**Background**

Makers of precision turned parts still carry finished pieces from the lathe to a gauge by hand. They want one machine that picks up a part, measures it across the fingers while holding it, and sets it down sorted. The product is a thin, air-driven two-jaw parallel gripper with a built-in scale, carried by a six-axis arm. Builders of automated cells buy it in small batches. The controller and the unit that judges the readings already exist, in cabinets of their own.

**Goals**

- Carry a 3.5 kg workpiece.
- Grip with 1,000 N, the sum of both jaws, 30 mm ahead of the jaws at 6 bar.
- Move each jaw 10.4 mm.
- Resolve the gripped size to 1 µm.
- Bring the tool flange at least 650 mm from the arm's upright axis, and turn at least 300° about it.
- Turn a part over by 180°.
- Keep hold of the part, and keep the arm up, when an emergency stop cuts motor power.
- Keep the axis positions for three years with the controller off.

**Constraints**

- Volume: 200 a year.
- The gripper, without fingers, bracket and hoses, is at most 60 mm thick, since it reaches between fixtures.
- Arm and hand weigh at most 50 kg, for two people to set in place.
- Foot: four M10 bolts on a 160 mm square. Tool flange: ISO 9409-1-31.5-4-M5.
- Supply: 200 V three-phase motor power, 24 V, and air at 6 bar, 8 bar at most.
- Dry indoor cells.
- A premium product: repeatable measuring comes before price, but tooling must make sense at this volume.
- The maker is a robot builder with machining, assembly and paint in house, and regular suppliers for castings, forgings, sheet metal, plastics, printed parts, gears, electronics and surface treatment.

# The design

**What 3.5 kg at full stretch asks of each axis**

I set the links at 75 mm from the upright axis to the shoulder, 270 mm to the elbow, then 90 mm up and 295 mm along to the wrist, and 80 mm to the flange. The reach is 75 + 270 + √(90² + 295²) + 80 = 733 mm.

The part sits 156 mm ahead of the flange, 0.81 m from the shoulder axis. It alone takes 3.5 × 9.81 × 0.81 = 28 N m. The links and the hand bring J2 to an estimated 104 N m.

| Axis | Holding torque, estimated | Rated / peak | Limited by |
|---|---|---|---|
| J1 | none, upright | 81 / 210 N m | motor: 1.25 × 100 × 0.65 |
| J2 | 104 N m | 137 / 250 N m | reducer |
| J3 | 47 N m | 63 / 137 N m | reducer |
| J4 | 13 N m, wrist bent | 22 / 62 N m | motor |
| J5 | 13 N m | 16 / 37 N m | reducer |
| J6 | 1 N m | 7.8 / 23 N m | reducer |

Each motor has a spring-applied brake. On J2, 1.5 N m through 120 to 1 holds 180 N m.

**Layout choices**

| Question | Chosen | Set aside, and why |
|---|---|---|
| Upper arm | one casting on the left side | A fork needs a second wall and bearing at each joint. The price of one side is a twist of about 190 N × 0.135 m = 26 N m. |
| J1 to J4 drives | frameless motors in line with hollow reducers | Housed motors with belts are simpler to buy, but stand beside the joint. In line, the harness passes along the axis. |
| J6 motor | in the forearm, by belt and mitre gears | A 71 mm motor behind the flange pushes hand and part out. That adds 6.7 × 9.81 × 0.071 = 4.7 N m, and J5 would need 18 of its 16 N m. |
| Piston | oval, 88 × 33 mm | A round one of equal area is 54 mm across. With the same walls and switch rib the gripper is 66 mm thick, over the 60 allowed. |
| Wedge | 0.8 mm of jaw per mm of piston | At 45° the piston gives 1,313 N before friction, and about 800 N after the same losses. |
| Scale | one on each jaw, readings added | The plunger has 0.04 mm of side play, which moves both jaws the same way. One reading would carry that error. |

**Grip from a flat cylinder**

The oval has 2,301 mm², less 113 mm² for the 12 mm rod. At 0.6 MPa it pulls 1,313 N. The plunger's slanted hooks run in slots in the jaws, so 13 mm of piston gives 10.4 mm per jaw. Without friction the jaws would share 1,313 / 0.8 = 1,641 N; I expect about 1,000 N to remain.

The jaws are inverted Ts in greased guides cut straight into the body. With 450 N on a finger 58 mm ahead, and 37 mm of guide engaged when open, the peak pressure at the jaw's inner end, where the flank is 9 mm high, is at most 6 × 26,100 / (9 × 37²) ≈ 13 MPa. The jaws and plunger are case-hardened and ground. A collar on a pin in the right jaw's end clears the body by 1.8 mm when shut; set further in, it limits closing.

**Pieces and how they are made**

| Family | Material | Process | What that asks of the shape |
|---|---|---|---|
| Pedestal, shoulder, upper arm, elbow, forearm, wrist | aluminium A356 | sand cast, milled, painted | 1.2° draft, walls of about 6 mm, 2 mm of stock on machined faces |
| Arm, shoulder, elbow and forearm covers | ABS | moulded | even skins of 2.2 to 3 mm, drafted screw wells |
| Valve cover | PA12 | powder printed | no tool for a small piece |
| Panels, plates, lids | steel DC01 or S235 | laser cut, plated or blackened | flat, with threads only in the 3.04 mm sheet |
| Motor cans, end bells, hubs, caps, turntable disc, bearing carrier, adapter, collar | aluminium 6061-T6 | turned, most then drilled or milled | pilots cut on the common axis |
| Rotor shafts, cross shaft | steel C45 | turned | |
| Cable sleeves | aluminium 6061-T6 | sawn tube | |
| Sleeve guides | acetal | turned, milled | |
| Gripper body, fingers | aluminium 7075-T6 | milled | |
| Cylinder cover, piston | aluminium 6061-T6 | milled | |
| Plunger, jaws | steel 16MnCr5 | milled, case hardened, ground | |
| Bracket plates | steel S235 | milled, nickel plated | |
| Rod, bush | stainless 303, phosphor bronze | turned | |
| Backup board | FR4 | etched, parts placed | |

Sand casting suits 200 a year because patterns are cheap and hollow links need cores anyway. The six cover moulds are harder to justify. I chose them for even skins and a close fit, but whether they pay at this volume stays open until they are costed against printed covers.

**Joints that can be mastered and stopped**

Pilots centre the J1 to J5 links on their outputs, and diamond pins clock them. J1 to J3 run into hardened pins with polyurethane buffers about half a degree past their range, and are mastered there. At J2's peak, 250 N m on a pin 75.5 mm out is 3.3 kN, or 42 MPa of shear in its 10 mm shank.

Both wrist motors lie across the forearm. Their plates slide ±1 mm to tension the belts. J6 turns along with J5, and the controller takes that off.

**Bought parts**

Motors, brakes, encoders, strain wave reducers, belts, bearings, mitre gears, valve, fittings, scales and read heads are bought. The reducers are ordered with housings that fit these barrels.

**Harness, air and lead**

Power, encoder bus and air run inside, through a fixed sleeve on the axis of each of J1 to J4. Ties at both ends of a sleeve confine the twist to the length between them. A double-solenoid valve in the elbow feeds two 6 mm tubes, coiled together beside the forearm. The scales' lead runs outside from the elbow, with a curly length at the wrist.

Three lithium cells feed six encoder inputs of 30 µA, 0.18 mA in all. I estimate over four years.

**Order of assembly and service**

1. Fit the J1 drive in the pedestal, then turntable disc and shoulder, then the pedestal's rear panels and floor plate.
2. Fit the J2 drive, then the upper arm.
3. Build the elbow with the J3 and J4 drives and hang it on the arm.
4. Add forearm, wrist motors, wrist, gears and belts.
5. Thread and tie the leads as each joint closes; fit the covers last.
6. Build the gripper on the bench, mount it, and set its reference on a master part.

Covers open the ends of the J2 to J4 drives, the belts and the valve; the J1 drive's end is reached through the pedestal's rear openings. With the gripper off its bracket, the read heads come out from below with their lead.

**Check against the brief**

| Target | Verdict |
|---|---|
| 3.5 kg part | met on holding torque, with J5 at about 13 of 16 N m; cycle to be tested |
| 1,000 N, 30 mm ahead | to be tested; about 900 N expected in the fingers' scoops, 58 mm ahead |
| 10.4 mm per jaw | met, 13 × 0.8 = 10.4 mm |
| Resolve 1 µm | met, 2 × 0.5 = 1 µm at worst by the scales' rating; accuracy to be tested |
| Flange at 650 mm | met, 733 mm |
| 300° about the base | met, 340° |
| Turn a part by 180° | met by J6's ±360°; hose life to be tested |
| Hold at an emergency stop | grip met while air is supplied; J2 to J4 met by their brakes, which hold 180, 120 and 48 N m against 104, 47 and 13; the wrist motors' brakes, which need about 0.13 N m on J5, to be tested |
| Positions for three years | to be tested; over four estimated |
| 60 mm thick | met as drawn, 52 mm over the lead's clip; to be measured again once the check valves are placed |
| 50 kg | to be weighed; about 38 kg estimated |
| Foot and flange | met: four M10 on a 160 mm square, four M5 on a 31.5 mm circle |
| Supply, 6 to 8 bar | met at 6 bar, with 200 V motors and 24 V brakes and valve; the buyer must say whether the cabinets also give 5.3 V for the encoders and 5 V for the read heads; at 8 bar the cylinder's 3 mm wall, cover and screws are not yet worked out, valve and fittings to be ordered for it |
| Dry indoor cells | met; covers are not sealed |
| Premium cost level | not costed |

Trade-offs that I keep:

- Each finger bends about 0.06 mm at 450 N. Measuring therefore needs steady air pressure and a master part.
- The controller limits J5 to 90° up and 112° down. Bent up, the hand can meet the air elbows from 94°; bent down, the bracket meets the forearm from 116°. The cell's program must still keep the hand and its lines clear of the arm.
- J4 to J6 have no hard stops.
- After a crash at full speed, the stop pins are inspected and renewed. The 42 MPa leaves out the moving arm's energy. Before release I must work out what that does to pins, buffers and castings, and enlarge the stops if they fall short.

**A part that falls when the air fails**

There is no lock on the jaws, so if the air fails, the part is lost. Before release, a pilot-operated check valve with a manual bleed must go on each of the gripper's two ports, the grip must be timed with the supply cut, and J5's 94° and 116° must both be worked out again, and its limits with them. Each valve's place, and its pilot line from the other port's feed, have still to be worked out; the model lacks both valves.

design.py (build123d, millimetres) builds the pieces and their assembly, and ends with product, the parts list, where each made piece names the folder of its shop programs. Its other words: bodies: what moves as one, the first standing still; joins: how the copies of a body hold; joints: a tree, each at 0 in the pose drawn; stops: copies that meet at the end of a range; loops: pins that close a linkage; couples: gears, screws, belts and cables; cables: drawn only; order: each copy with the way it comes from, and how far; show: about six seconds of the product at work; stands: false if it is held, hung or bolted down; mounted: what a wall, door or bench holds; along: threaded on before the wire is fixed; in_place: wound, tied or threaded where it sits; carries: the load of its use; yearly: how many are made in a year; spec: the ratings, loads, sizes and flows of such a product; drives: what moves each axis; tools: tool points with their payload; unit: two parts of one bought reducer or screw; tolerances: datums, sizes and fits that matter, by piece. Part 1 of 5:

FILE: design.py
"""A thin air gripper with a built-in scale, on a six-axis arm."""
import math
from collections import namedtuple
from functools import cache

from build123d import *


# Axes. Each link is drawn with X forward, Y to the robot's left and Z up.
SHOULDER_OUT, SHOULDER_UP, UPPER_ARM, ELBOW_UP, FOREARM, WRIST = 75, 335, 270, 90, 295, 80
POSE = {"J1": -5, "J2": 69, "J3": -11.5, "J4": 0, "J5": -29, "J6": -35}
LIMITS = {"J1": (-170, 170), "J2": (-100, 135), "J3": (-209, 76), "J4": (-190, 190), "J5": (-90, 112), "J6": (-360, 360)}  # J3: -119 to 166 from the stretched arm; J5: up to down, short of where this hand meets the forearm
FOOT_BOLT, FOOT_WASHER, PAD_TOP = 30, (20, 10.5, 2), 11.5
BENCH = FOOT_BOLT - FOOT_WASHER[2] - PAD_TOP  # the face that the foot stands on; its four bolts reach down into the bench, to z = 0
BASE = Pos(0, 0, BENCH) * Rot(0, 0, -90)
LINK1 = BASE * Rot(0, 0, POSE["J1"])
LINK2 = LINK1 * Pos(SHOULDER_OUT, 0, SHOULDER_UP) * Rot(0, POSE["J2"], 0)
LINK3 = LINK2 * Pos(0, 0, UPPER_ARM) * Rot(0, POSE["J3"], 0)
LINK4 = LINK3 * Pos(0, 0, ELBOW_UP) * Rot(POSE["J4"], 0, 0)
LINK5 = LINK4 * Pos(FOREARM, 0, 0) * Rot(0, POSE["J5"], 0)
HAND = LINK5 * Pos(WRIST, 0, 0) * Rot(POSE["J6"], 0, 0)
X, Y, Z = Vector(1, 0, 0), Vector(0, 1, 0), Vector(0, 0, 1)
SIDE = Plane((0, 0, 0), x_dir=Z, z_dir=Y)  # sketches on it are (z, x)

# Threads and their holes
PITCH = {2.5: 0.45, 3: 0.5, 4: 0.7, 5: 0.8, 6: 1, 8: 1.25, 10: 1.5}
CORE = {2.5: 2.05, 3: 2.5, 4: 3.3, 5: 4.2, 6: 5, 8: 6.8, 10: 8.5}
CLEAR = {2.5: 2.9, 3: 3.4, 4: 4.5, 5: 5.5, 6: 6.6, 8: 9, 10: 11}
HEAD = {2.5: 4.5, 3: 5.5, 4: 7, 5: 8.5, 6: 10, 8: 13, 10: 16}
KEY = {2.5: 2, 3: 2.5, 4: 3, 5: 4, 6: 5, 8: 6, 10: 8}
DRAFT, WALL, STOCK, CAST_R, PRINT = 1.2, 6, 2, 3, 25  # of the castings; PRINT is the length of a core's print
SKIN, WELL_R, LEAD = 2.5, 4, 0.5  # wall of the covers, and their screws' wells; lead-in of bores and spigots
CORNER_R, RIM_LAND = 1.3, 1  # inside corners of the covers, and the land that keeps a bevelled rim from ending in a feather edge
SEAT_WALL = 5  # of a casting under a cover, once machined: with its stock it is no thicker than the walls that feed it
TIGHT, SNUG = 0.02, 0.01  # interference of pressed pins, and play of the others; interference of bearing rings

# the units are ordered with these housings, which fit the barrels, with a dowel hole in flange and output, and the hollow ones with a pilot and four threads at the rear for the motor
Reducer = namedtuple("Reducer", "od flange circle count screw body depth rise bore shaft out_d out_circle out_count out_screw")
SIZE32 = Reducer(138, 11, 125, 12, 5, 110, 32, 25, 36, 44, 90, 72, 12, 5)
SIZE25 = Reducer(115, 9, 102, 12, 4, 90, 27, 25, 29, 35, 76, 57, 12, 4)
SIZE20 = Reducer(95, 8, 84, 12, 3, 74, 25, 21, 21, 26, 62, 42, 8, 4)
SIZE17 = Reducer(80, 4, 72, 8, 3, 62, 17, 20, 0, 8, 52, 38, 8, 3)
SIZE14 = Reducer(70, 13, 61, 8, 3, 52, 26, 18, 0, 8, 40, 31.5, 4, 5)
PILOT = 2  # depth of the recesses that centre a link on an output, a brake on its end bell and a cap on its brake
DOWEL = {3: 8, 4: 10, 5: 12}  # length of the diamond pin that clocks a flange or an output; it is as thick as the screws beside it, and half of it stands out
J1_TURN, J2_TURN, J3_TURN = 90, -45, 75  # of each unit on its seat, so that its sockets lie beside the harness

# Built-in servo drives of J1 to J4, in line with their reducers and measured back from the rear face
Servo = namedtuple("Servo", "can stator stack winding gap rotor shaft tail bore spigot ties tie input input_circle bearing wave brake brake_circle wire sleeve bundle guide guide_seat")
LARGE = Servo(88, 70, 18, 5, 51, 40, 30, 28, 24, 72, 80, 4, 52, 42.5, (30, 42, 7), (41.6, 35, 0.5, 2), 70, 61, 1.6, 22, 17, 26, 48.5)
SMALL = Servo(68, 50, 14, 4, 35, 26, 20, 19, 16, 52, 60, 3, 34, 27.5, (20, 32, 7), (31.6, 26.4, 0.4, 1.6), 53, 44, 1.2, 15, 12, 19, 30.5)
LONG = LARGE._replace(stack=28)  # of J2, which lifts the whole arm; from the end bell back it has the large drive's parts
INPUT_END, SHAFT_FLANGE, STACK_AT, WINDING_ROOM, BELL, BRAKE, CAP, CAP_T = 6, 4, 19, 8, 10, 19, 14, 3
BELL_SPIGOT, PILOT_PLAY, RING_GAP, RING_STEP, NOTCH_W = 2, 0.04, 1.5, 0.5, 6.5  # RING_GAP lies before and behind the encoder's ring
ENCODER_SOCKET, POWER_SOCKET, POWER_EARS = (6, 12, 7), (10, 14, 12), 21
TIE_W, TIE_T, TIE_HEAD, TONGUE_ARC, TONGUE_GROOVE, TONGUE_LONG, BEAD = 3.6, 1.2, (4, 5.5, 4.4), 120, 4, 5.5, 0.6  # the harness is tied to a tongue at each end of each sleeve
GUIDE_DEEP = 2.5  # of the counterbore that takes the flange of a sleeve's guide

# Pedestal
FOOT, FOOT_T, FOOT_R, BOLT_SQUARE, RELIEF = 200, 15, 17, 160, (50, 1.5)
PEDESTAL_TOP, TURNTABLE_R = 204, 108
COLUMN = [(99.5, 5), (99.5, 80), (100.5, 145), (103, 174), (TURNTABLE_R, 195)]
J1_SEAT, J1_WEB = 194, 180
FLOOR_D, FLOOR_AT, FLOOR_T, FLOOR_OPENING = 190, 5, 1.9, 166
PANEL_X, PANEL_Z, PANEL, PANEL_T = -105, 58, (100, 66), 3.04
BATTERY_Z, BATTERY_PLATE = 134, (100, 80)  # the hatch of battery and board
REAR_PADS = [(PANEL_Z, PANEL), (BATTERY_Z, BATTERY_PLATE)]
DISC_D, DISC_T, DISC_CIRCLE = 198, 8, 156
DISC_Z = J1_SEAT + SIZE32.rise

# Shoulder
SHOULDER_FOOT, TURNTABLE_TOP, NECK_R, BARREL_R, BARREL_END, SEAM = 205, 255, 102, 72, -94, 76
SCOOP_R, RIM_Z, SHOULDER_COVER_CIRCLE = 95, DISC_Z + DISC_T, 122

# Hard stop of J1: a hardened pin in the deck meets one that hangs from the turntable in a polyurethane sleeve, 0.4 degrees past the range
STOP1_R, STOP1_D, STOP1_LONG, STOP1_PROUD, STOP1_BUFFER = 89.5, 12, 35, 11.5, (18, 11)

# Hard stops of J2 and J3: a hardened pin in the barrel's face runs in a track in the upper arm, with a polyurethane buffer at each end
Stop = namedtuple("Stop", "r angle d long boss")
STOP2, STOP3, STOP_PROUD, STOP_PAST, BUFFER_LONG, BUFFER_SEAT = Stop(75.5, 240, 10, 35, 28), Stop(62.5, 0, 8, 30, 24), 10, 0.5, 12, 3

# Upper arm: radii at the shoulder and the elbow for each level along Y
ARM_IN, ARM_BELLY, ARM_EDGE, ARM_FACE, ARM_FLOOR, ARM_SEAT = 78, 103, 150, 170, 109, 156
ARM_RADII = {ARM_BELLY: (85, 73), ARM_EDGE: (78, 63), ARM_FACE: (64, 47)}
ARM_ROOM = {ARM_FLOOR + 1.5: (77, 64.5), ARM_EDGE - 2: (71.5, 56.5), ARM_FACE - WALL: (60.5, 43.5)}  # the same for the hollow
WAIST_R = 2000  # the flanks are slightly hollow
LOW_COVER_TO, LOW_COVER_FLAT, TOP_COVER_R, LOW_COVER_CROWN = 48, -5, 68, 176
ARM_WEB = SEAM + SIZE32.rise
ARM_RELIEF, ARM_RELIEF_R, ARM_RELIEF_Y = [(72, -80), (135, -74)], 22, 111  # clears the turntable when the arm leans right back

# Elbow housing
ELBOW_W, ELBOW_H, ELBOW_BEVEL, ELBOW_FRONT, ELBOW_REAR, ELBOW_R, ELBOW_FAR = 116, 114, 12, 100, -56, 70.5, -60
ELBOW_SILL, ELBOW_TAIL, ELBOW_SIDE_CROWN, J4_SEAT = 46, -94, -77, 83
J4_WEB, TAIL_WALL = 9.5, 8
SIDE_COVER_CIRCLE, TAIL_T, SOCKET_D, SCALE_SOCKET, CLIP_AT = 125, 3, 12.4, (16, 88), (-5, 35)
HATCH_X, HATCH_Z, HATCH, HATCH_HIGH = -8, 148, (64, 54), 7

# Forearm and wrist
FORE_REAR, FORE_R, FORE_SEAM, FORE_FLOOR, FORK, CROTCH, CROTCH_R = 102, 56, 46, 39, 34, 218, 24
FLARE_AT, FLARE, BELT_ROOM = 44, 12, 48  # the fork's mouths flare, so that the J6 reducer's flange swings in with 2 mm to spare
COVER_CROWN, COVER_RISE, COVER_CREASE, COVER_FLAT, COVER_SCREW_R, COVER_SCREW_X, COVER_NOTCH_X = 54, 58, 150, 215, 49, 235, 106.5
WRIST_R, WRIST_HALF, NOSE_R, NOSE = 40, 32, 37, 62
BELT_PITCH, BELT_W, BELT_Y, PULLEY_TEETH, J5_BELT, J6_BELT = 3, 6, 46.5, 24, 96, 125
MOTOR_SQUARE, MOTOR_LONG, MOTOR_CIRCLE, MOTOR_PILOT, MOTOR_PLATE_T, J6_DROP = 40, 71, 46, 30, 1.9, 24
J5_SPAN, J6_SPAN = [(teeth - PULLEY_TEETH) * BELT_PITCH / 2 for teeth in (J5_BELT, J6_BELT)]
J6_SLOPE = math.degrees(math.asin(J6_DROP / J6_SPAN))
J5_MOTOR, J6_MOTOR = (FOREARM - J5_SPAN, 0), (FOREARM - J6_SPAN * math.cos(math.radians(J6_SLOPE)), -J6_DROP)
PLATE_SCREWS = [(x, z) for x in (-27, 27) for z in (-17, 17)]
J5_FACE, WRIST_WEB, HUB_SEAT, HUB_D, HUB_BORE = FORE_FLOOR - SIZE17.rise, 13, -26, 60, 46
MITRE_TEETH, MITRE_MODULE, MITRE_FACE, MITRE_BACK, MITRE_SHIM = 20, 1, 4, 18, (14, 8.1, 0.5)  # the shim is chosen for the backlash
AIR_PLATE_X, AIR_PLATE, AIR_PLATE_T, AIR_PAD = 193, (42, 56), 3.04, 57
LOW_ELBOW, TALL_ELBOW = 15, 33
# x, y and height of each push-in elbow, ahead of where the shoulder comes when the arm folds right back; the third is a spare, without a line
AIR_ELBOWS = [(195, 17, LOW_ELBOW), (203, 4, TALL_ELBOW), (197, -10, LOW_ELBOW)]

# Hand, from the tool flange (ISO 9409-1-31.5-4-M5)
FLANGE_CIRCLE, FLANGE_RECESS, FLANGE_PIN = 31.5, 20, 5
ADAPTER_D, ADAPTER_T, BACK_T, BACK_TOP, SOLE_T = 42, 13, 12, 20, 10
BODY_W, BODY_REAR, BODY_STEP, BODY_FRONT, BODY_LOW, BODY_TOP, CYLINDER_TOP = 108, 33, 73, 122, -24, 16, 17
BODY_BEVEL, CYLINDER_BEVEL, END_COVER_T = 3, 6, 6
RIB_W, RIB_TOP, RIB_END, SWITCH_SLOT, SWITCH_PITCH = 22, 22, 70, 3.2, 9
JAW_X, JAW_NECK, JAW_FOOT, JAW_LOW, JAW_SHOULDER, JAW_TOP, JAW_STEP = 98, 16, 24, -7, 3, 19, 12
OVER_JAWS, JAW_STROKE, JAW_END, JAW_LONG, GUIDE_PLAY = 120.4, 10.4, 56, 43, 0.02
JAW_OPENS = OVER_JAWS / 2 - JAW_END
WEDGE, PISTON_STROKE = math.degrees(math.atan(0.8)), 13
PISTON_AHEAD = JAW_OPENS * PISTON_STROKE / JAW_STROKE
BORE, BORE_Z, BORE_FLOOR, COVER_SPIGOT, PISTON_T, ROD_D = (88, 33), -3.5, 67, 5, 16, 12
PISTON_FRONT = BORE_FLOOR - PISTON_AHEAD
PLUNGER_LONG, PLUNGER_LOW, PLUNGER_BEVEL, HOOK_W, HOOK_TOP, HOOK_Y = 10, -16, 1.5, 5, -1, 28
PLUNGER_ROOM = (27, 74)  # its side walls guide the plunger's ground ends
PLUNGER_X = JAW_X + PISTON_STROKE / 2 - PISTON_AHEAD
CENTRE_COVER, CENTRE_COVER_T = (42, 22), 3.04
FINGER_T, FINGER_SCREWS, FINGER_IN, FINGER_OUT, FINGER_TIP = 14, (30, 48), 22, 38, 181
COLLAR_D, COLLAR_LONG, COLLAR_GAP, COLLAR_Z, COLLAR_TURN = 25, 19, 6, 3, 55  # set this far from the right jaw's end, the collar just clears the body when the jaws are shut
COLLAR_PIN, COLLAR_PIN_LONG, COLLAR_PIN_IN = 4, 30, 10
PORTS, BORE_END_R, CYLINDER_LOW = (39.5, 65.5), 10, -23
BUSH_D, BUSH_LONG, ROD_GLAND, PISTON_CORD, COVER_CORD = 17, 8, (15.3, 2.7), 2.5, 1.5

Holes = namedtuple("Holes", "spots along d depth kind sink", defaults=("drill", None))  # kind: drill, ream, tap or tap through; sink: (diameter, depth), or (diameter,) for a countersink


def ring(centre, axis, circle, count, start=0):
    """Points on a bolt circle; angles count from X about Z, from Z about Y, and from Y about X."""
    first = X if abs(axis.Z) else Z if abs(axis.Y) else Y
    second = Y if abs(axis.Z) else X if abs(axis.Y) else Z
    turns = [math.radians(start + 360 * k / count) for k in range(count)]
    return [Vector(centre) + (first * math.cos(t) + second * math.sin(t)) * circle / 2 for t in turns]


def sunk(screw, depth=None):
    return HEAD[screw] + 1, depth or screw + 0.4


def flange_dowel(size, centre, axis, along, start=0, fit=TIGHT):
    """The reamed hole of a flange's dowel, between the screw at start and the next."""
    return Holes(ring(centre, axis, size.circle, 1, start + 180 / size.count), along, size.screw + fit, DOWEL[size.screw] / 2 + (fit > 0), "ream")


def output_dowel(size, centre, axis, along, depth, start=0, fit=TIGHT):
    """The same among the screws of an output."""
    return Holes(ring(centre, axis, size.out_circle, 1, start + 180 / size.out_count), along, size.out_screw + fit, depth, "ream")


# Holes of each piece, by where they start, except where a screw head is
FOOT_BOLTS = [(x * BOLT_SQUARE / 2, y * BOLT_SQUARE / 2) for x in (-1, 1) for y in (-1, 1)]
FOOT_PINS = [(71, 92.5), (-71, -92.5)]
PANEL_SCREWS, BATTERY_PLATE_SCREWS = [[(y * (wide / 2 - 5), at + z * (high / 2 - 5)) for y in (-1, 1) for z in (-1, 1)] for at, (wide, high) in REAR_PADS]
PEDESTAL_HOLES = {
    "reducer": Holes(ring((0, 0, J1_SEAT), Z, SIZE32.circle, SIZE32.count), -Z, SIZE32.screw, J1_SEAT - J1_WEB, "tap through"),
    "access": Holes(ring((0, 0, PEDESTAL_TOP), Z, DISC_CIRCLE + 2, 6, 30 + POSE["J1"]), -Z, 13, 26),
    "dowel": flange_dowel(SIZE32, (0, 0, J1_SEAT), Z, -Z, J1_TURN),
    "stop": Holes([(-STOP1_R, 0, PEDESTAL_TOP)], -Z, STOP1_D - TIGHT, 26, "ream"),
    "bolts": Holes([(x, y, 0) for x, y in FOOT_BOLTS], Z, 12, PAD_TOP),
    "pins": Holes([(x, y, 0) for x, y in FOOT_PINS], Z, 6 - TIGHT, PAD_TOP, "ream"),
    "floor": Holes(ring((0, 0, FLOOR_AT), Z, FLOOR_D - 11, 6), Z, 4, 8, "tap"),
    "panel": Holes([(PANEL_X, y, z) for y, z in PANEL_SCREWS], X, 4, 8, "tap"),
    "battery": Holes([(PANEL_X, y, z) for y, z in BATTERY_PLATE_SCREWS], X, 4, 8, "tap")}
DISC_HOLES = {
    "output": Holes(ring((0, 0, DISC_T), Z, SIZE32.out_circle, SIZE32.out_count), -Z, CLEAR[SIZE32.out_screw], DISC_T),
    "shoulder": Holes(ring((0, 0, DISC_T), Z, DISC_CIRCLE, 6, 30), -Z, CLEAR[6], DISC_T + PILOT),
    "dowel": output_dowel(SIZE32, (0, 0, DISC_T), Z, -Z, DISC_T),
    "stop": Holes([(STOP1_R, 0, DISC_T)], -Z, STOP1_D - TIGHT, DISC_T + PILOT, "ream")}
J2_AXIS = Vector(SHOULDER_OUT, 0, SHOULDER_UP)
SHOULDER_HOLES = {
    "disc": Holes(ring((0, 0, RIM_Z), Z, DISC_CIRCLE, 6, 30), Z, 6, 13, "tap through"),
    "turntable": Holes([(STOP1_R, 0, RIM_Z)], Z, STOP1_D + TIGHT, 15, "ream"),  # the J1 stop's pin clocks the shoulder on the disc
    "reducer": Holes(ring(J2_AXIS + Y * SEAM, Y, SIZE32.circle, SIZE32.count, J2_TURN), -Y, SIZE32.screw, 11, "tap"),
    "dowel": flange_dowel(SIZE32, J2_AXIS + Y * SEAM, Y, -Y, J2_TURN),
    "stop": Holes(ring(J2_AXIS + Y * SEAM, Y, 2 * STOP2.r, 1, STOP2.angle), -Y, STOP2.d + TIGHT, STOP2.boss + 1, "ream"),
    "grease": Holes([(SHOULDER_OUT - 12, SEAM, 246.5)], -Y, 5, 7, "tap"),  # this and the plug's hole are blind, since the reducers come greased and closed
    "plug": Holes([(-33, 104, 231)], -Y, 8, 10, "tap"),
    "cover": Holes(ring(J2_AXIS + Y * BARREL_END, Y, SHOULDER_COVER_CIRCLE, 4, 45), Y, 4, 8, "tap")}
LOW_COVER_SCREWS, TOP_COVER_SCREWS = [(-42, 36), (42, 36), (0, -58)], [(-34, 230), (34, 230), (0, 320)]
BLANK_SCREWS, BLANK_Y = [(-53, 205), (53, 205)], 166
ARM_HOLES = {
    "J2": Holes(ring((0, ARM_WEB, 0), Y, SIZE32.out_circle, SIZE32.out_count), Y, CLEAR[SIZE32.out_screw], ARM_FLOOR - ARM_WEB),
    "J3": Holes(ring((0, ARM_WEB, UPPER_ARM), Y, SIZE25.out_circle, SIZE25.out_count), Y, CLEAR[SIZE25.out_screw], ARM_FLOOR - ARM_WEB),
    "J2 dowel": output_dowel(SIZE32, (0, ARM_WEB, 0), Y, Y, ARM_FLOOR - ARM_WEB),
    "J3 dowel": output_dowel(SIZE25, (0, ARM_WEB, UPPER_ARM), Y, Y, ARM_FLOOR - ARM_WEB),
    "earth": Holes([(0, ARM_FLOOR, -20)], -Y, 3, ARM_FLOOR - ARM_WEB - GUIDE_DEEP, "tap through"),
    "covers": Holes([(x, ARM_SEAT, z) for x, z in LOW_COVER_SCREWS + TOP_COVER_SCREWS], -Y, 4, 8, "tap"),
    "blanks": Holes([(x, BLANK_Y, z) for x, z in BLANK_SCREWS], -Y, 6, 10, "tap")}
TAIL_SCREWS = [(y, z) for y in (-42, 42) for z in (59, 133)]
HATCH_SCREWS = [(HATCH_X + x, 0) for x in (-26, 26)]
ELBOW_HOLES = {
    "J3": Holes(ring((0, SEAM, 0), Y, SIZE25.circle, SIZE25.count, J3_TURN), -Y, SIZE25.screw, 12, "tap through"),
    "J3 dowel": flange_dowel(SIZE25, Y * SEAM, Y, -Y, J3_TURN),
    "stop": Holes(ring(Y * SEAM, Y, 2 * STOP3.r, 1, STOP3.angle), -Y, STOP3.d + TIGHT, STOP3.boss + 1, "ream"),
    "J4": Holes(ring((J4_SEAT, 0, ELBOW_UP), X, SIZE20.circle, SIZE20.count), -X, SIZE20.screw, 10, "tap through"),
    "J4 dowel": flange_dowel(SIZE20, (J4_SEAT, 0, ELBOW_UP), X, -X),
    "side": Holes(ring((0, ELBOW_FAR, 0), Y, SIDE_COVER_CIRCLE, 4, 45), Y, 4, 8, "tap"),
    "tail": Holes([(ELBOW_REAR, y, z) for y, z in TAIL_SCREWS], X, 4, TAIL_WALL, "tap through"),
    "hatch": Holes([(x, y, HATCH_Z) for x, y in HATCH_SCREWS], -Z, 4, 8, "tap through")}
FORE_COVER_SCREWS = [*[(x, way * COVER_SCREW_R) for x in (COVER_NOTCH_X, COVER_SCREW_X) for way in (-1, 1)], (FOREARM + COVER_SCREW_R, 0)]
AIR_PLATE_SCREWS = [(AIR_PLATE_X + x, y) for x in (-16, 16) for y in (-23, 23) if x > 0 or y > 0]
FORE_WEB = J4_SEAT + SIZE20.rise
FORE_HOLES = {
    "J4": Holes(ring((FORE_WEB, 0, 0), X, SIZE20.out_circle, SIZE20.out_count), X, CLEAR[SIZE20.out_screw], 8),
    "J4 dowel": output_dowel(SIZE20, (FORE_WEB, 0, 0), X, X, 8),
    "J5 dowel": flange_dowel(SIZE17, (FOREARM, FORE_FLOOR, 0), Y, -Y),
    "air plate": Holes([(x, y, AIR_PAD) for x, y in AIR_PLATE_SCREWS], -Z, 4, 8, "tap through"),
    "air": Holes([(x, y, AIR_PAD) for x, y, _ in AIR_ELBOWS], -Z, 11, 8),
    "top": Holes([(110, y, FORE_R) for y in (-18, 18)], -Z, 4, 6, "tap", (9, 0.5))}
for hand, way, (mx, mz) in (("left", 1, J5_MOTOR), ("right", -1, J6_MOTOR)):
    FORE_HOLES[hand + " flange"] = Holes(ring((FOREARM, way * FORE_FLOOR, 0), Y, SIZE17.circle, SIZE17.count), -way * Y, SIZE17.screw, 6, "tap through")
    FORE_HOLES[hand + " plate"] = Holes([(mx + x, way * FORE_FLOOR, mz + z) for x, z in PLATE_SCREWS], -way * Y, 3, 7.5, "tap")
    FORE_HOLES[hand + " cover"] = Holes([(x, way * FORE_SEAM, z) for x, z in FORE_COVER_SCREWS], -way * Y, 4, 7, "tap")
WRIST_HOLES = {
    "J5": Holes(ring((0, J5_FACE, 0), Y, SIZE17.out_circle, SIZE17.out_count, 22.5), -Y, CLEAR[SIZE17.out_screw], J5_FACE - WRIST_WEB),
    "J5 dowel": output_dowel(SIZE17, (0, J5_FACE, 0), Y, -Y, J5_FACE - WRIST_WEB, 22.5),
    "J6 dowel": flange_dowel(SIZE14, (NOSE, 0, 0), X, -X, 22.5),
    "hub": Holes(ring((0, HUB_SEAT, 0), Y, 53, 4, 45), Y, 3, 7, "tap"),
    "J6": Holes(ring((NOSE, 0, 0), X, SIZE14.circle, SIZE14.count, 22.5), -X, SIZE14.screw, 8, "tap")}
BACK_FRONT, SOLE_LOW = ADAPTER_T + BACK_T, BODY_LOW - SOLE_T
MOUNT_SCREWS, MOUNT_PINS, SOLE_SCREWS, SOLE_PINS = [(116, 39), (79, 39), (79, -16)], [(79, 27), (117, -2)], (-48, -24, 24, 48), (-36, 36)
END_COVER_SCREWS = [(y, BORE_Z + z) for y in (-44, 44) for z in (-13, 13)]
CENTRE_COVER_SCREWS = [(JAW_X + x, y) for x in (-16, 16) for y in (-7.5, 7.5)]
LID, LID_T, LID_SEAT = (29, 103), 3.04, -20.8  # the plate under plunger and read heads
# Each jaw has its magnetic scale and read head, and the size is the sum of both readings, whatever the two jaws shift together
HEAD_X, HEAD_Y, HEAD_W, HEAD_EAR, HEAD_GAP, HEAD_PLAY, SCALE, LINK_WAY = 99.5, 45, 10, 3, 0.3, 0.1, (6, 16, 1), 4
HEAD_SCREWS, LID_SCREWS, HEAD_XS = [(JAW_X + 10, way * HEAD_Y) for way in (1, -1)], [(JAW_X - 6, way * 40) for way in (1, -1)], (HEAD_X - HEAD_W / 2, JAW_X + 14)
HEAD_LOW, HEAD_SCREW_WAY = LID_SEAT + 0.2, 6.2  # a head's own screw clamps its ear to the body, and the lid stays clear of both
EAR_SEAT = HEAD_LOW + HEAD_EAR
LEAD_Z, LEAD_NOTCH, LEAD_SLOPE, CLAMP_RUN, CLAMP_SPACER = -14, 5.2, 30, 20, 10  # the read head's lead leaves by a notch and slopes back to its clamp
P_CLIP_D, P_CLIP_W, P_CLIP_T, P_CLIP_SCREW, P_CLIP_END = 4.5, 10, 1.2, 10.5, 15.5  # the clip squeezes the lead's sheath
LEAD_CLAMP = Plane((HEAD_X, -BODY_W / 2, LEAD_Z), x_dir=Z, z_dir=-Y).location * Rot(0, 0, LEAD_SLOPE) * Pos(0, CLAMP_RUN)
BODY_HOLES = {
    "mount": Holes([(x, y, BODY_TOP) for x, y in MOUNT_SCREWS], -Z, CLEAR[5], BODY_TOP - BODY_LOW, sink=sunk(5, 6)),
    "centre cover": Holes([(x, y, BODY_TOP) for x, y in CENTRE_COVER_SCREWS], -Z, 3, 6, "tap"),
    "top": Holes([(BODY_STEP - 3, y, CYLINDER_TOP) for y in (-44, 44)], -Z, 4, 6, "tap"),
    "pins": Holes([(x, y, BODY_LOW) for x, y in MOUNT_PINS], Z, 5 + TIGHT, 7, "ream"),
    "lid": Holes([(x, y, LID_SEAT) for x, y in LID_SCREWS], Z, 3, 6, "tap"),
    "head": Holes([(x, y, EAR_SEAT) for x, y in HEAD_SCREWS], Z, 3, 7, "tap"),
    "clamp": Holes([(LEAD_CLAMP * Pos(P_CLIP_SCREW, 0)).position], Y, 4, 8, "tap"),
    "end cover": Holes([(BODY_REAR, y, z) for y, z in END_COVER_SCREWS], X, 4, 10, "tap"),
    "front": Holes([(BODY_FRONT, y, -10) for y in (-11, 48)], -X, 6, 4, "tap"),
    "side": Holes([(89, BODY_W / 2, -16)], -Y, 6, 8, "tap"),
    "ports": Holes([(x, -BODY_W / 2, BORE_Z) for x in PORTS], Y, 5, 4.5, "tap"),
    "passages": Holes([(x, -BODY_W / 2, BORE_Z) for x in PORTS], Y, 2.5, 11)}


def spun(points, plane=Plane.XY, mode=Mode.ADD, rounded=()):
    """Revolves a half section of (radius, height) about the plane's normal; rounded numbers the corners that get a cast radius."""
    with BuildSketch(Plane(plane.origin, plane.x_dir, -plane.y_dir), mode=Mode.PRIVATE) as half:
        Polygon(*points, align=None)
        if rounded:
            fillet([half.vertices().sort_by_distance((*points[k], 0))[0] for k in rounded], CAST_R)
    return revolve(half.sketch, Axis(plane.origin, plane.z_dir), mode=mode)


def rod(d, start, end, mode=Mode.ADD):
    start, end = Vector(start), Vector(end)
    return add(Solid.make_cylinder(d / 2, (end - start).length, Plane(start, z_dir=end - start)), mode=mode)


def block(xs, ys, zs, mode=Mode.ADD, r=0, along=Axis.Z):
    """A box between the given bounds, with the edges along one axis rounded."""
    box = Solid.make_box(xs[1] - xs[0], ys[1] - ys[0], zs[1] - zs[0], Plane((xs[0], ys[0], zs[0])))
    return add(box.fillet(r, box.edges().filter_by(along)) if r else box, mode=mode)


def drafted(plane, points, ahead, behind, mode=Mode.ADD, r=0, taper=DRAFT):
    """A prism that narrows both ways from a parting plane."""
    with BuildSketch(plane, mode=Mode.PRIVATE) as outline:
        Polygon(*points, align=None)
        if r:
            fillet(outline.vertices(), r)
    halves = [extrude(outline.sketch, amount, dir=plane.z_dir * way, taper=taper, mode=Mode.PRIVATE) for amount, way in ((ahead, 1), (behind, -1)) if amount]
    return add(halves[0].fuse(*halves[1:]) if halves[1:] else halves[0], mode=mode)


def corners(us, vs):
    return [(us[0], vs[0]), (us[1], vs[0]), (us[1], vs[1]), (us[0], vs[1])]


def about(middle, size):
    return middle - size / 2, middle + size / 2


def lean(length):
    return length * math.tan(math.radians(DRAFT))


def drill(*patterns):
    """Cuts patterns of holes; a blind thread's core hole runs on for three pitches."""
    for spots, along, d, depth, kind, sink in patterns:
        wall = [(d / 2, 0), (d / 2, depth)] if not sink else [(sink[0] / 2, 0), (d / 2, (sink[0] - d) / 2), (d / 2, depth)] if len(sink) == 1 else [(sink[0] / 2, 0), (sink[0] / 2, sink[1]), (d / 2, sink[1]), (d / 2, depth)]
        if kind == "tap":
            wall += [(CORE[d] / 2, depth), (CORE[d] / 2, depth + 3 * PITCH[d])]
        cutter = spun([(0, -2), (wall[0][0], -2), *wall[1 if len(sink or ()) != 1 else 0:], (0, wall[-1][1])], mode=Mode.PRIVATE)
        add([Plane(Vector(spot), z_dir=along).location * cutter.solid() for spot in spots], mode=Mode.SUBTRACT)


def drill_points(holes):
    """The cone that the drill leaves under reamed blind holes."""
    r = holes.d / 2 - 0.1
    for spot in holes.spots:
        spun([(0, 0), (r, 0), (r, holes.depth), (0, holes.depth + 0.6 * r)], Plane(spot, z_dir=holes.along), Mode.SUBTRACT)


def seat(d, mouth, floor):
    """A bore with a lead-in at its mouth."""
    mouth, floor = Vector(mouth), Vector(floor)
    depth = (floor - mouth).length
    spun([(0, 0), (d / 2 + LEAD, 0), (d / 2, LEAD), (d / 2, depth), (0, depth)], Plane(mouth, z_dir=floor - mouth), Mode.SUBTRACT)


def guide_seat(servo, face, along):
    """The way of the cables through a web, with a counterbore toward the reducer."""
    face = Vector(face)
    rod(servo.guide_seat, face, face + along * GUIDE_DEEP, Mode.SUBTRACT)
    rod(servo.guide, face, face + along * 11, Mode.SUBTRACT)


def stop_boss(stop, holes):
    """Leaves metal round a stop pin in a core."""
    spun([(0, 0), (stop.d / 2 + 6, 0), (stop.d / 2 + 4, stop.boss), (0, stop.boss)], Plane(holes.spots[0], z_dir=holes.along), Mode.SUBTRACT)


def thread_bosses(holes):
    """Leaves metal round the blind threads of a cover's seat in a core."""
    for spot in holes.spots:
        spun([(0, 0), (holes.d + 1.3, 0), (holes.d + 0.8, holes.depth + 6), (0, holes.depth + 6)], Plane(Vector(spot), z_dir=holes.along), Mode.SUBTRACT)


def trim(point, way):
    """Machines away all that lies beyond a plane."""
    add(Solid.make_box(1000, 1000, 200, Plane(Plane(Vector(point), z_dir=way).from_local_coords((-500, -500, 0)), Plane(Vector(point), z_dir=way).x_dir, way)), mode=Mode.SUBTRACT)


# Pedestal
PAD_ZS = about(PANEL_Z, PANEL[1] + 4)[0], about(BATTERY_Z, BATTERY_PLATE[1] + 4)[1]


@cache
def pedestal_skin():
    with BuildPart() as skin:
        drafted(Plane.YZ, corners(about(0, FOOT + 2 * lean(FOOT / 2)), (-6, FOOT_T)), FOOT / 2, FOOT / 2)
        fillet([e for e in skin.edges() if abs(e.center().X) > 90 and abs(e.center().Y) > 90], FOOT_R)
        fillet([e for e in skin.edges() if e.bounding_box().min.Z > 10 and e.length < FOOT + 1 and abs(e.center().X) > 1], 2)
        with BuildSketch(Plane.XZ):
            with BuildLine():
                Spline(*COLUMN, tangents=((0, 1), (0.3, 1)))
                Polyline(COLUMN[-1], (TURNTABLE_R, PEDESTAL_TOP + 8), (0, PEDESTAL_TOP + 8), (0, COLUMN[0][1]), COLUMN[0])
            make_face()
        revolve(axis=Axis.Z)
        drafted(Plane.YZ.offset(-70), corners(about(0, PANEL[0] + 4), PAD_ZS), 0, -70 - PANEL_X + STOCK, r=7)  # pad of the connector panel and the battery's hatch
        drafted(Plane.YZ, corners((-150, 150), (-STOCK - 1.5, PEDESTAL_TOP + STOCK + 2)), 150, 150, Mode.INTERSECT)
    return skin.part


@cache
def pedestal_core():
    inner, mouth, bore, recess = COLUMN[0][0] - WALL, FLOOR_OPENING / 2, SIZE32.body / 2 - STOCK, SIZE32.od / 2
    with BuildPart() as core:
        spun([(0, -PRINT - 5), (mouth, -PRINT - 5), (mouth, 17), (inner, 24), (inner, 140), (inner + 3, 174), (inner + 3, J1_WEB + 0.5), (bore, J1_WEB + 0.5),  # the deck is solid from the reducer's seat to the wall
              (bore, J1_SEAT + STOCK), (recess, J1_SEAT + STOCK), (recess, PEDESTAL_TOP + PRINT + 5), (0, PEDESTAL_TOP + PRINT + 5)], rounded=(3, 6, 9))
        for z, (wide, high) in REAR_PADS:
            drafted(Plane.YZ.offset(-70), corners(about(0, wide - 18), about(z, high - 18)), 0, -70 - PANEL_X + PRINT, r=8)
        drafted(Plane.YZ, corners((-150, 150), (-PRINT, PEDESTAL_TOP + PRINT)), 150, 150, Mode.INTERSECT)
    return core.part


PAD_CUTTER, PAD_CUTTER_AT = 100, 152.5  # the bolts' pads are faced by a disc from each corner


def make_pedestal():
    with BuildPart() as pedestal:
        add(pedestal_skin())
        add(pedestal_core(), mode=Mode.SUBTRACT)
        trim((0, 0, 0), -Z)
        trim((0, 0, PEDESTAL_TOP), Z)
        block((PANEL_X - 10, PANEL_X), about(0, PANEL[0] + 10), (PAD_ZS[0] - 3, PAD_ZS[1] + 1), Mode.SUBTRACT)
        block((-FOOT, FOOT), about(0, 2 * RELIEF[0]), (0, RELIEF[1]), Mode.SUBTRACT)  # it stands on its corners
        block(about(0, 2 * RELIEF[0]), (-FOOT, FOOT), (0, RELIEF[1]), Mode.SUBTRACT)
        for corner in ring((0, 0, PAD_TOP), Z, 2 * PAD_CUTTER_AT, 4, 45):
            rod(PAD_CUTTER, corner, corner + Z * 5, Mode.SUBTRACT)
        rod(FLOOR_D + 1, (0, 0, 0), (0, 0, FLOOR_AT), Mode.SUBTRACT)
        rod(SIZE32.od + 4, (0, 0, J1_SEAT), (0, 0, PEDESTAL_TOP), Mode.SUBTRACT)
        seat(SIZE32.body, (0, 0, J1_SEAT), (0, 0, J1_WEB))
        drill(*PEDESTAL_HOLES.values())
    return pedestal.part


# Shoulder
J2_PLANE = Plane(J2_AXIS, x_dir=Z, z_dir=Y)


def shoulder_back(inset):
    """The side view of the neck, whose back slopes from the turntable to the barrel."""
    return [(215, -130), (TURNTABLE_TOP - 14 - inset * 1.6, -130), (TURNTABLE_TOP - inset * 0.4, -92 + inset), (SHOULDER_UP + 38 - inset * 0.6, 22 + inset), (SHOULDER_UP + 38 - inset, 130), (215, 130)]


@cache
def shoulder_skin():
    near, far = SEAM + STOCK, BARREL_END - STOCK
    with BuildPart() as neck:
        with BuildSketch(Plane.XZ):
            with BuildLine():
                Spline((TURNTABLE_R, 240), (NECK_R + 2, TURNTABLE_TOP + 2), (NECK_R + 14, 283), tangents=((0, 1), (0.8, 1)))  # it flares into the barrel
                Polyline((NECK_R + 14, 283), (NECK_R + 14, 390), (0, 390), (0, 195), (TURNTABLE_R, 195), (TURNTABLE_R, 240))
            make_face()
        revolve(axis=Axis.Z)
        drafted(SIDE, [(SHOULDER_FOOT - STOCK - 2, -130), *shoulder_back(0)[1:-1], (SHOULDER_FOOT - STOCK - 2, 130)], 120, 120, Mode.INTERSECT)
        for way, y in ((1, near), (-1, far + 4)):  # flats above the turntable, for the upper arm and the cover
            drafted(SIDE.offset(way * 120), corners((TURNTABLE_TOP - 1, 420), (-150, 150)), (120 - abs(y)) * (way < 0), (120 - abs(y)) * (way > 0), Mode.SUBTRACT, taper=4)
    with BuildPart() as barrel:
        spun([(0, far), (BARREL_R - lean(-far), far), (BARREL_R, 0), (BARREL_R - lean(near), near), (0, near)], J2_PLANE)
    with BuildPart() as skin:
        add([neck.part, barrel.part])
        spun([(0, 0), (SCOOP_R - 1, 0), (SCOOP_R, 45), (0, 45)], J2_PLANE.offset(near), Mode.SUBTRACT)  # the scoop under the upper arm
        spun([(0, 209), (4, 209 + 0.1), (4, 240), (0, 250)], Plane((TURNTABLE_R - 1.5, 0, 0)))  # the rib that marks the front
        spun([(0, 90), (12, 90), (10.5, 106), (0, 106)], Plane((SHOULDER_HOLES["plug"].spots[0][0], 0, SHOULDER_HOLES["plug"].spots[0][2]), x_dir=Z, z_dir=Y))
    return skin.part


@cache
def shoulder_core():
    inner, web, bore, mouth = BARREL_R - WALL - 1.5, SEAM - 15, SIZE32.body / 2 - STOCK, 54
    with BuildPart() as core:
        spun([(0, RIM_Z + 12), (NECK_R - WALL, RIM_Z + 12), (NECK_R - WALL, 380), (0, 380)], rounded=(1,))
        drafted(SIDE, shoulder_back(WALL + 1), web + 2, -BARREL_END - 12, Mode.INTERSECT)
        with BuildPart():  # the turntable is hollow out to its rim, but for the scoop
            spun([(0, RIM_Z + 12), (NECK_R - WALL, RIM_Z + 12), (NECK_R - WALL, TURNTABLE_TOP - WALL - 1), (0, TURNTABLE_TOP - WALL - 1)], rounded=(1, 2))
            rod(2 * (SCOOP_R + WALL), J2_AXIS + Y * (web + 2), J2_AXIS + Y * 120, Mode.SUBTRACT)
        spun([(0, SHOULDER_FOOT - PRINT - 5), (DISC_D / 2 - STOCK, SHOULDER_FOOT - PRINT - 5), (DISC_D / 2 - STOCK, RIM_Z - STOCK), (68, RIM_Z - STOCK), (68, RIM_Z + 14), (0, RIM_Z + 14)], rounded=(2,))
        spun([(0, BARREL_END - PRINT), (mouth - 1.5, BARREL_END - PRINT), (mouth, BARREL_END + SEAT_WALL), (inner, BARREL_END + SEAT_WALL + 1), (inner, web - 2), (bore, web), (bore - 1, SEAM + PRINT), (0, SEAM + PRINT)], J2_PLANE, rounded=(3, 4))
        stop_boss(STOP2, SHOULDER_HOLES["stop"])
        thread_bosses(SHOULDER_HOLES["cover"])
        drafted(SIDE, corners((SHOULDER_FOOT - PRINT, 450), (-200, 200)), 150, 150, Mode.INTERSECT)
    return core.part


def make_shoulder():
    plug = Vector(SHOULDER_HOLES["plug"].spots[0])
    with BuildPart() as shoulder:
        add(shoulder_skin())
        add(shoulder_core(), mode=Mode.SUBTRACT)
        trim((0, 0, SHOULDER_FOOT), -Z)
        rod(2 * SCOOP_R - 2, J2_AXIS + Y * SEAM, J2_AXIS + Y * (SEAM + STOCK), Mode.SUBTRACT)
        rod(2 * BARREL_R, J2_AXIS + Y * BARREL_END, J2_AXIS + Y * (BARREL_END - STOCK), Mode.SUBTRACT)
        rod(22, plug, plug + Y * 5, Mode.SUBTRACT)
        seat(DISC_D, (0, 0, SHOULDER_FOOT), (0, 0, RIM_Z))
        seat(SIZE32.body, J2_AXIS + Y * SEAM, J2_AXIS + Y * (SEAM - 16))
        drill(*SHOULDER_HOLES.values())
    return shoulder.part


def cover_screws(spots, along, depth, grip=3):
    """Drafted wells for the M4 screws of a cover, down to its seat."""
    for spot in spots:
        spun([(0, -1), (CLEAR[4] / 2, -1), (CLEAR[4] / 2, grip), (WELL_R, grip), (WELL_R + lean(depth), depth + grip), (0, depth + grip)], Plane(Vector(spot), z_dir=-along), Mode.SUBTRACT)


def cover_bosses(spots, along, depth):
    """Leaves a drafted boss round each well in the room under a cover."""
    for spot in spots:
        spun([(0, 0), (WELL_R + 1.8, 0), (WELL_R + 1.8 + lean(depth), depth), (0, depth)], Plane(Vector(spot), z_dir=-along), Mode.SUBTRACT)


def creases(solid, seat_y, least=20):
    """The edges of a cover's body, off its seat, at which two faces meet at an angle."""
    def turn(edge):
        first, second = [face.normal_at(edge @ 0.5) for face in solid.faces() if any(edge.is_same(other) for other in face.edges())]
        return first.get_angle(second)

    return ShapeList(edge for edge in solid.edges() if edge.center().Y > seat_y + 0.01 and turn(edge) > least)


def round_cover(r, high, edge, circle):
    spots = ring((0, 0, 0), Z, circle, 4, 45)

    def shell(inset):
        with BuildPart(mode=Mode.PRIVATE) as solid:
            spun([(0, 0), (r - inset, 0), (r - inset - 2 * lean(high - inset), high - inset), (0, high - inset)])
            fillet(solid.edges().sort_by(Axis.Z)[-1], edge - inset)
        return solid.part

    with BuildPart() as cover:
        add(shell(0))
        with BuildPart(mode=Mode.SUBTRACT):
            add(shell(SKIN))
            cover_bosses(spots, -Z, high)
        cover_screws(spots, -Z, high)
    return cover.part


def make_shoulder_cover():
    return round_cover(BARREL_R - 2, 8, 6, SHOULDER_COVER_CIRCLE)


# Upper arm
J3_PLANE = Plane((0, 0, UPPER_ARM), x_dir=Z, z_dir=Y)


def arm_outline(y, low, top):
    """The outline round both joints at one level."""
    z = (UPPER_ARM ** 2 + (WAIST_R + low) ** 2 - (WAIST_R + top) ** 2) / (2 * UPPER_ARM)
    centre = Vector(z, math.sqrt((WAIST_R + low) ** 2 - z * z))
    ends = [Vector(at, 0) + (centre - Vector(at, 0)).normalized() * r for at, r in ((0, low), (UPPER_ARM, top))]
    with BuildSketch(SIDE.offset(y), mode=Mode.PRIVATE) as outline:
        with BuildLine():
            for way in (1, -1):
                RadiusArc(*[(p.X, way * p.Y) for p in ends], -way * WAIST_R)
            for p, tip in zip(ends, (-low, UPPER_ARM + top)):
                ThreePointArc((p.X, p.Y), (tip, 0), (p.X, -p.Y))
        make_face()
    return outline.sketch


@cache
def upper_arm_skin():
    (low, top), inner = ARM_RADII[ARM_BELLY], ARM_IN - STOCK
    with BuildPart() as skin:
        loft([arm_outline(inner, low - 1, top - 1), *[arm_outline(y, *radii) for y, radii in ARM_RADII.items()]], ruled=True)
        fillet([e for e in skin.edges() if abs(e.center().Y - ARM_FACE) < 0.01], 6)
        with BuildPart(mode=Mode.SUBTRACT):  # the belly, which sweeps out to the elbow's boss
            with BuildSketch(Plane.YZ):
                with BuildLine():
                    Spline((ARM_BELLY - 0.5, 120), (96, 195), (inner - 1, 255), tangents=((0, 1), (-0.6, 1)))
                    Polyline((inner - 1, 255), (inner - 1, 20), (ARM_BELLY - 0.5, 20), (ARM_BELLY - 0.5, 120))
                make_face()
            extrude(amount=100, both=True)
            spun([(0, inner - 2), (low - 1.2, inner - 2), (low - 0.3, ARM_BELLY), (0, ARM_BELLY)], SIDE, Mode.SUBTRACT)
            spun([(0, inner - 2), (top - 1.3, inner - 2), (top - 0.4, ARM_BELLY), (0, ARM_BELLY)], J3_PLANE, Mode.SUBTRACT)
        for x, z in BLANK_SCREWS:
            spun([(0, 140), (7.5, 140), (6.5, BLANK_Y + STOCK), (0, BLANK_Y + STOCK)], Plane((x, 0, z), x_dir=Z, z_dir=Y))
        for z, reducer in ((0, SIZE32), (UPPER_ARM, SIZE25)):  # recesses over the reducers
            plane = Plane((0, inner, z), x_dir=Z, z_dir=Y)
            spun([(0, 0), (reducer.od / 2 + 0.8, 0), (reducer.od / 2 + 0.4, ARM_WEB - PILOT - STOCK - inner), (0, ARM_WEB - PILOT - STOCK - inner)], plane, Mode.SUBTRACT)
        drafted(SIDE.offset(ARM_SEAT + STOCK + 30), corners((-120, LOW_COVER_TO - 1), (-120, 120)), 0, 30, Mode.SUBTRACT)
        spun([(0, ARM_SEAT + STOCK), (TOP_COVER_R - STOCK, ARM_SEAT + STOCK), (TOP_COVER_R - STOCK + lean(40), ARM_SEAT + 42), (0, ARM_SEAT + 42)], J3_PLANE, Mode.SUBTRACT)
    return skin.part


def arm_relief(more=0):
    start, end = [Vector(p) for p in ARM_RELIEF]
    with BuildSketch(SIDE.offset(ARM_RELIEF_Y + more), mode=Mode.PRIVATE) as relief:
        SlotCenterPoint((start + end) / 2, end, 2 * (ARM_RELIEF_R + more))
    return relief.sketch


@cache
def upper_arm_core():
    with BuildPart() as core:
        loft([arm_outline(y, *radii) for y, radii in ARM_ROOM.items()], ruled=True)
        block((-100, 100), (ARM_SEAT - SEAT_WALL, 200), (-100, LOW_COVER_TO + WALL), Mode.SUBTRACT)  # the wall follows the steps of both covers
        rod(2 * (TOP_COVER_R + SEAT_WALL), (0, ARM_SEAT - SEAT_WALL, UPPER_ARM), (0, 200, UPPER_ARM), Mode.SUBTRACT)
        extrude(arm_relief(5), 15, dir=-Y, mode=Mode.SUBTRACT)
        with BuildSketch(SIDE.offset(ARM_SEAT - SEAT_WALL)):  # the bosses of the blanking screws join the upper step
            for x, z in BLANK_SCREWS:
                SlotCenterPoint((z + 6, x), (z, x), 12)
        extrude(amount=20, mode=Mode.SUBTRACT)
        thread_bosses(ARM_HOLES["covers"])
        for z, r in ((0, 46), (UPPER_ARM, 42)):
            spun([(0, 130), (r + 1, 130), (r, ARM_SEAT + PRINT + 10), (0, ARM_SEAT + PRINT + 10)], Plane((0, 0, z), x_dir=Z, z_dir=Y))
    return core.part


STOP_TRACKS, TRACK_DEPTH, TRACK_PLAY = [("J2", 0, STOP2), ("J3", UPPER_ARM, STOP3)], SEAM + STOP_PROUD + 1 - ARM_IN, 1


def track_arc(joint, stop):
    """Start and span of a track: its buffers, as thick as the pin, meet it just past the joint's range."""
    low, high = LIMITS[joint]
    middle, span = stop.angle + (low + high) / 2 * (-1 if joint == "J2" else 1), high - low + 2 * (STOP_PAST + math.degrees(stop.d / stop.r))
    return middle - span / 2, span


def stop_track(joint, z, stop):
    """The arc that a stop pin runs in, as a sketch at the arm's inner face."""
    with BuildSketch(SIDE.offset(ARM_IN - STOCK), mode=Mode.PRIVATE) as track:
        with BuildLine(mode=Mode.PRIVATE) as path:
            CenterArc((z, 0), stop.r, *track_arc(joint, stop))
        SlotArc(path.edge(), stop.d + 2 * TRACK_PLAY)
    return track.sketch


def buffer_seats(joint, z, stop):
    start, span = track_arc(joint, stop)
    return Holes([ring((0, ARM_IN + TRACK_DEPTH, z), Y, 2 * stop.r, 1, turn)[0] for turn in (start, start + span)], Y, stop.d + 0.1, BUFFER_SEAT, "flat")


ARM_HOLES.update({track[0] + " buffers": buffer_seats(*track) for track in STOP_TRACKS})


def make_upper_arm():
    with BuildPart() as arm:
        add(upper_arm_skin())
        add(upper_arm_core(), mode=Mode.SUBTRACT)
        trim((0, ARM_IN, 0), -Y)
        block((-100, 100), (ARM_SEAT, 200), (-100, LOW_COVER_TO), Mode.SUBTRACT)
        rod(2 * TOP_COVER_R, (0, ARM_SEAT, UPPER_ARM), (0, 200, UPPER_ARM), Mode.SUBTRACT)
        for (joint, z, stop), reducer in zip(STOP_TRACKS, (SIZE32, SIZE25)):
            extrude(stop_track(joint, z, stop), STOCK + TRACK_DEPTH, dir=Y, mode=Mode.SUBTRACT)
            rod(reducer.od + 5, (0, ARM_IN, z), (0, ARM_WEB - PILOT, z), Mode.SUBTRACT)
            seat(reducer.out_d, (0, ARM_WEB - PILOT, z), (0, ARM_WEB, z))
            guide_seat(LARGE, (0, ARM_WEB, z), Y)
            rod(reducer.out_circle + HEAD[reducer.out_screw] + 4, (0, ARM_FLOOR, z), (0, ARM_FLOOR + STOCK, z), Mode.SUBTRACT)
        extrude(arm_relief(), 15, dir=-Y, mode=Mode.SUBTRACT)
        for x, z in BLANK_SCREWS:
            rod(14, (x, BLANK_Y, z), (x, ARM_FACE, z), Mode.SUBTRACT)
        drill(*ARM_HOLES.values())
    return arm.part


def arm_cover(share, screws, crown):
    """The part of the arm's bevelled face that share(inset) bounds, as a shell."""
    (low0, top0), (low1, top1) = ARM_RADII[ARM_EDGE], ARM_RADII[ARM_FACE]

    def level(y, inset=0):
        t = (y - ARM_EDGE) / (ARM_FACE - ARM_EDGE)
        return arm_outline(y, low0 + (low1 - low0) * t - inset, top0 + (top1 - top0) * t - inset)

    def shell(inset):
        land, crowned = ARM_SEAT + RIM_LAND, crown > ARM_FACE
        foot = [level(ARM_SEAT, inset * 1.25)] if inset else [Pos(0, -RIM_LAND, 0) * level(land, -2 * lean(RIM_LAND)), level(land)]
        with BuildPart(mode=Mode.PRIVATE) as solid:
            loft([*foot, level(crown - inset + crowned, inset * 1.25)], ruled=True)
            if crowned:  # the crown runs out at the seam
                with BuildSketch(Plane.YZ):
                    with BuildLine():
                        Spline((ARM_FACE - inset, LOW_COVER_TO), (crown - inset, LOW_COVER_FLAT), tangents=((0.15, -1), (0, -1)))
                        Polyline((crown - inset, LOW_COVER_FLAT), (crown - inset, -100), (100, -100), (100, LOW_COVER_TO), (ARM_FACE - inset, LOW_COVER_TO))
                    make_face()
                extrude(amount=100, both=True, mode=Mode.INTERSECT)
            fillet([e for e in creases(solid.part, land) if not crowned or e.center().Z < LOW_COVER_TO - 1], 6 - inset)
            share(0.5 + inset)
            if inset:
                fillet(creases(solid.part, ARM_SEAT), CORNER_R)
        return solid.part

    spots = [(x, ARM_SEAT, z) for x, z in screws]
    with BuildPart() as cover:
        add(shell(0))
        with BuildPart(mode=Mode.SUBTRACT):
            add(shell(SKIN))
            cover_bosses(spots, -Y, crown - ARM_SEAT)
        cover_screws(spots, -Y, crown - ARM_SEAT)
    return cover.part


def make_lower_arm_cover():
    return arm_cover(lambda inset: drafted(SIDE.offset(ARM_SEAT), corners((-100, LOW_COVER_TO - inset), (-100, 100)), 30, 0, Mode.INTERSECT), LOW_COVER_SCREWS, LOW_COVER_CROWN)

def make_upper_arm_cover():
    return arm_cover(lambda inset: spun([(0, 0), (TOP_COVER_R - inset, 0), (TOP_COVER_R - inset - lean(30), 30), (0, 30)], J3_PLANE.offset(ARM_SEAT), Mode.INTERSECT), TOP_COVER_SCREWS, ARM_FACE)


# Elbow housing
J4_PLANE = Plane((0, 0, ELBOW_UP), x_dir=Y, z_dir=X)


def elbow_section(x, inset=0):
    """A square with bevelled corners, which leans away from the parting at y = 0."""
    w, h, b = ELBOW_W / 2 - inset, ELBOW_H / 2 - inset, ELBOW_BEVEL - inset * 0.4
    half = [(0, h + lean(w - b) / 2), (w - b, h - lean(w - b) / 2), (w, h - b), (w, b - h), (w - b, lean(w - b) / 2 - h), (0, -h - lean(w - b) / 2)]
    with BuildSketch(J4_PLANE.offset(x), mode=Mode.PRIVATE) as section:
        Polygon(*half, *[(-y, z) for y, z in half[-2:0:-1]], align=None)
        fillet([v for v in section.vertices() if abs(v.X) > 1], 5)
    return section.sketch


@cache
def elbow_skin():
    near, far = SEAM + STOCK, ELBOW_FAR - STOCK
    with BuildPart() as box:
        extrude(elbow_section(ELBOW_REAR - 6), ELBOW_FRONT - ELBOW_REAR + 12, dir=X)
        drafted(SIDE, [(20, ELBOW_FRONT + STOCK + 1), (20, -20), (ELBOW_SILL - 1, -45), (ELBOW_SILL - 1, ELBOW_REAR - STOCK - 1), (160, ELBOW_REAR - STOCK - 1), (160, ELBOW_FRONT + STOCK + 1)], 70, 70, Mode.INTERSECT)
    with BuildPart() as skin:
        spun([(0, far), (ELBOW_R - lean(-far), far), (ELBOW_R, 0), (ELBOW_R - lean(near), near), (0, near)], SIDE)
        add(box.part)
        with BuildPart():  # the blend from the box into the barrel
            with BuildSketch():
                with BuildLine():
                    ThreePointArc((ELBOW_R + 9, ELBOW_W / 2 - 0.5), (ELBOW_R + 2, ELBOW_W / 2 + 3.5), (ELBOW_R - 1.8, ELBOW_W / 2 + 12))
                    Polyline((ELBOW_R - 1.8, ELBOW_W / 2 + 12), (60, ELBOW_W / 2 + 12), (60, ELBOW_W / 2 - 0.5), (ELBOW_R + 9, ELBOW_W / 2 - 0.5))
                make_face()
            revolve(axis=Axis.Y)
            drafted(SIDE.offset(ELBOW_W / 2 - 2), corners((ELBOW_SILL, 120), (ELBOW_REAR + 2, 120)), 16, 0, Mode.INTERSECT, taper=30)
        drafted(SIDE, corners((140, HATCH_Z + STOCK), about(HATCH_X, HATCH[0] + 2)), HATCH[1] / 2 + 1, HATCH[1] / 2 + 1)  # pad under the valve cover
    return skin.part


@cache
def elbow_core():
    inner, bore, mouth = ELBOW_R - WALL - 1.5, SIZE25.body / 2 - STOCK, 57
    with BuildPart() as core:
        extrude(elbow_section(ELBOW_REAR + TAIL_WALL, WALL), J4_SEAT - J4_WEB - ELBOW_REAR - TAIL_WALL, dir=X)
        with BuildSketch(J4_PLANE.offset(J4_SEAT - J4_WEB)) as pockets:  # the four corners round the J4 reducer are hollow
            add(J4_PLANE.offset(J4_SEAT - J4_WEB).to_local_coords(elbow_section(J4_SEAT - J4_WEB, WALL)))
            Circle(SIZE20.od / 2 + WALL, mode=Mode.SUBTRACT)
            fillet([v for v in pockets.vertices() if abs(Vector(v).length - SIZE20.od / 2 - WALL) < 0.01], CAST_R)
        extrude(amount=ELBOW_FRONT - SEAT_WALL - J4_SEAT + J4_WEB)
        drafted(SIDE, [(20, 120), (20, -12), (ELBOW_SILL + WALL, -40), (ELBOW_SILL + WALL, -70), (160, -70), (160, 120)], 70, 70, Mode.INTERSECT)
        spun([(0, ELBOW_FAR - PRINT), (mouth - 1, ELBOW_FAR - PRINT), (mouth, ELBOW_FAR + SEAT_WALL), (inner, ELBOW_FAR + SEAT_WALL + 1), (inner, SEAM - 22), (57, SEAM - 11.5), (bore, SEAM - 11.5), (bore - 1, SEAM + PRINT), (0, SEAM + PRINT)], SIDE, rounded=(3, 4, 5))
        spun([(0, 70), (SIZE20.body / 2 - STOCK, 70), (SIZE20.body / 2 - STOCK, J4_SEAT + STOCK), (SIZE20.od / 2 - 1, J4_SEAT + STOCK), (SIZE20.od / 2 - 1, ELBOW_FRONT + PRINT + 5), (0, ELBOW_FRONT + PRINT + 5)], J4_PLANE, rounded=(3,))
        spun([(0, ELBOW_REAR - PRINT - 5), (42, ELBOW_REAR - PRINT - 5), (42, ELBOW_REAR + 16), (0, ELBOW_REAR + 16)], Plane((0, 0, ELBOW_UP + 5), x_dir=Y, z_dir=X))
        stop_boss(STOP3, ELBOW_HOLES["stop"])
        thread_bosses(ELBOW_HOLES["side"])
        drafted(SIDE, corners((-100, 200), (ELBOW_REAR - PRINT, ELBOW_FRONT + PRINT)), 120, 120, Mode.INTERSECT)
    return core.part


def make_elbow_housing():
    with BuildPart() as elbow:
        add(elbow_skin())
        add(elbow_core(), mode=Mode.SUBTRACT)
        trim((0, SEAM, 0), Y)
        trim((0, ELBOW_FAR, 0), -Y)
        trim((ELBOW_FRONT, 0, 0), X)
        trim((0, 0, HATCH_Z), Z)
        block((ELBOW_REAR - 10, ELBOW_REAR), (-80, 80), (ELBOW_SILL - 2, 170), Mode.SUBTRACT)
        block(about(HATCH_X, 40), about(0, 40), (138, HATCH_Z), Mode.SUBTRACT, r=8)
        seat(SIZE25.body, (0, SEAM, 0), (0, SEAM - 12, 0))
        rod(SIZE20.od + 2, (J4_SEAT, 0, ELBOW_UP), (ELBOW_FRONT, 0, ELBOW_UP), Mode.SUBTRACT)
        seat(SIZE20.body, (J4_SEAT, 0, ELBOW_UP), (J4_SEAT - 10, 0, ELBOW_UP))
        drill(*ELBOW_HOLES.values())
    return elbow.part


def dome(plane, rows, inset=0):
    """A loft through rounded rectangles: (height, middle, width, depth, corner radius)."""
    sections = []
    for at, middle, w, h, r in rows:
        with BuildSketch(plane.offset(at), mode=Mode.PRIVATE) as section:
            with Locations(middle):
                RectangleRounded(w - 2 * inset, h - 2 * inset, r - inset)
        sections.append(section.sketch)
    return loft(sections, mode=Mode.PRIVATE)


def make_elbow_rear_cover():
    top, deep = ELBOW_UP + ELBOW_H / 2, ELBOW_REAR - ELBOW_TAIL
    plane, high = Plane((ELBOW_REAR, 0, (top + ELBOW_SILL) / 2), x_dir=-Y, z_dir=-X), top - ELBOW_SILL - 1
    rows = [(0, (0, 0), ELBOW_W, high, 21), (14, (0, 0), ELBOW_W - 4, high - 5, 23), (26, (0, 0), ELBOW_W - 16, high - 18, 24), (34, (0, 0), ELBOW_W - 34, high - 36, 23), (deep, (0, 0), ELBOW_W - 56, high - 58, 18)]
    spots = [(ELBOW_REAR, y, z) for y, z in TAIL_SCREWS]
    with BuildPart() as cover:
        add(dome(plane, rows))
        with BuildPart(mode=Mode.SUBTRACT):
            add(dome(plane, [(at * (1 - TAIL_T / deep), *rest) for at, *rest in rows], 2.2))
            cover_bosses(spots, X, deep)
        cover_screws(spots, X, deep)
        spun([(0, -1), (SOCKET_D / 2, -1), (SOCKET_D / 2, TAIL_T + 1), (0, TAIL_T + 1)], Plane((ELBOW_TAIL, *SCALE_SOCKET), z_dir=X), Mode.SUBTRACT)
    return cover.part


def make_elbow_side_cover():
    return round_cover(ELBOW_R - 1.5, ELBOW_FAR - ELBOW_SIDE_CROWN, 12, SIDE_COVER_CIRCLE)


VALVE_SCREWS = [(0, -13), (0, 13)]
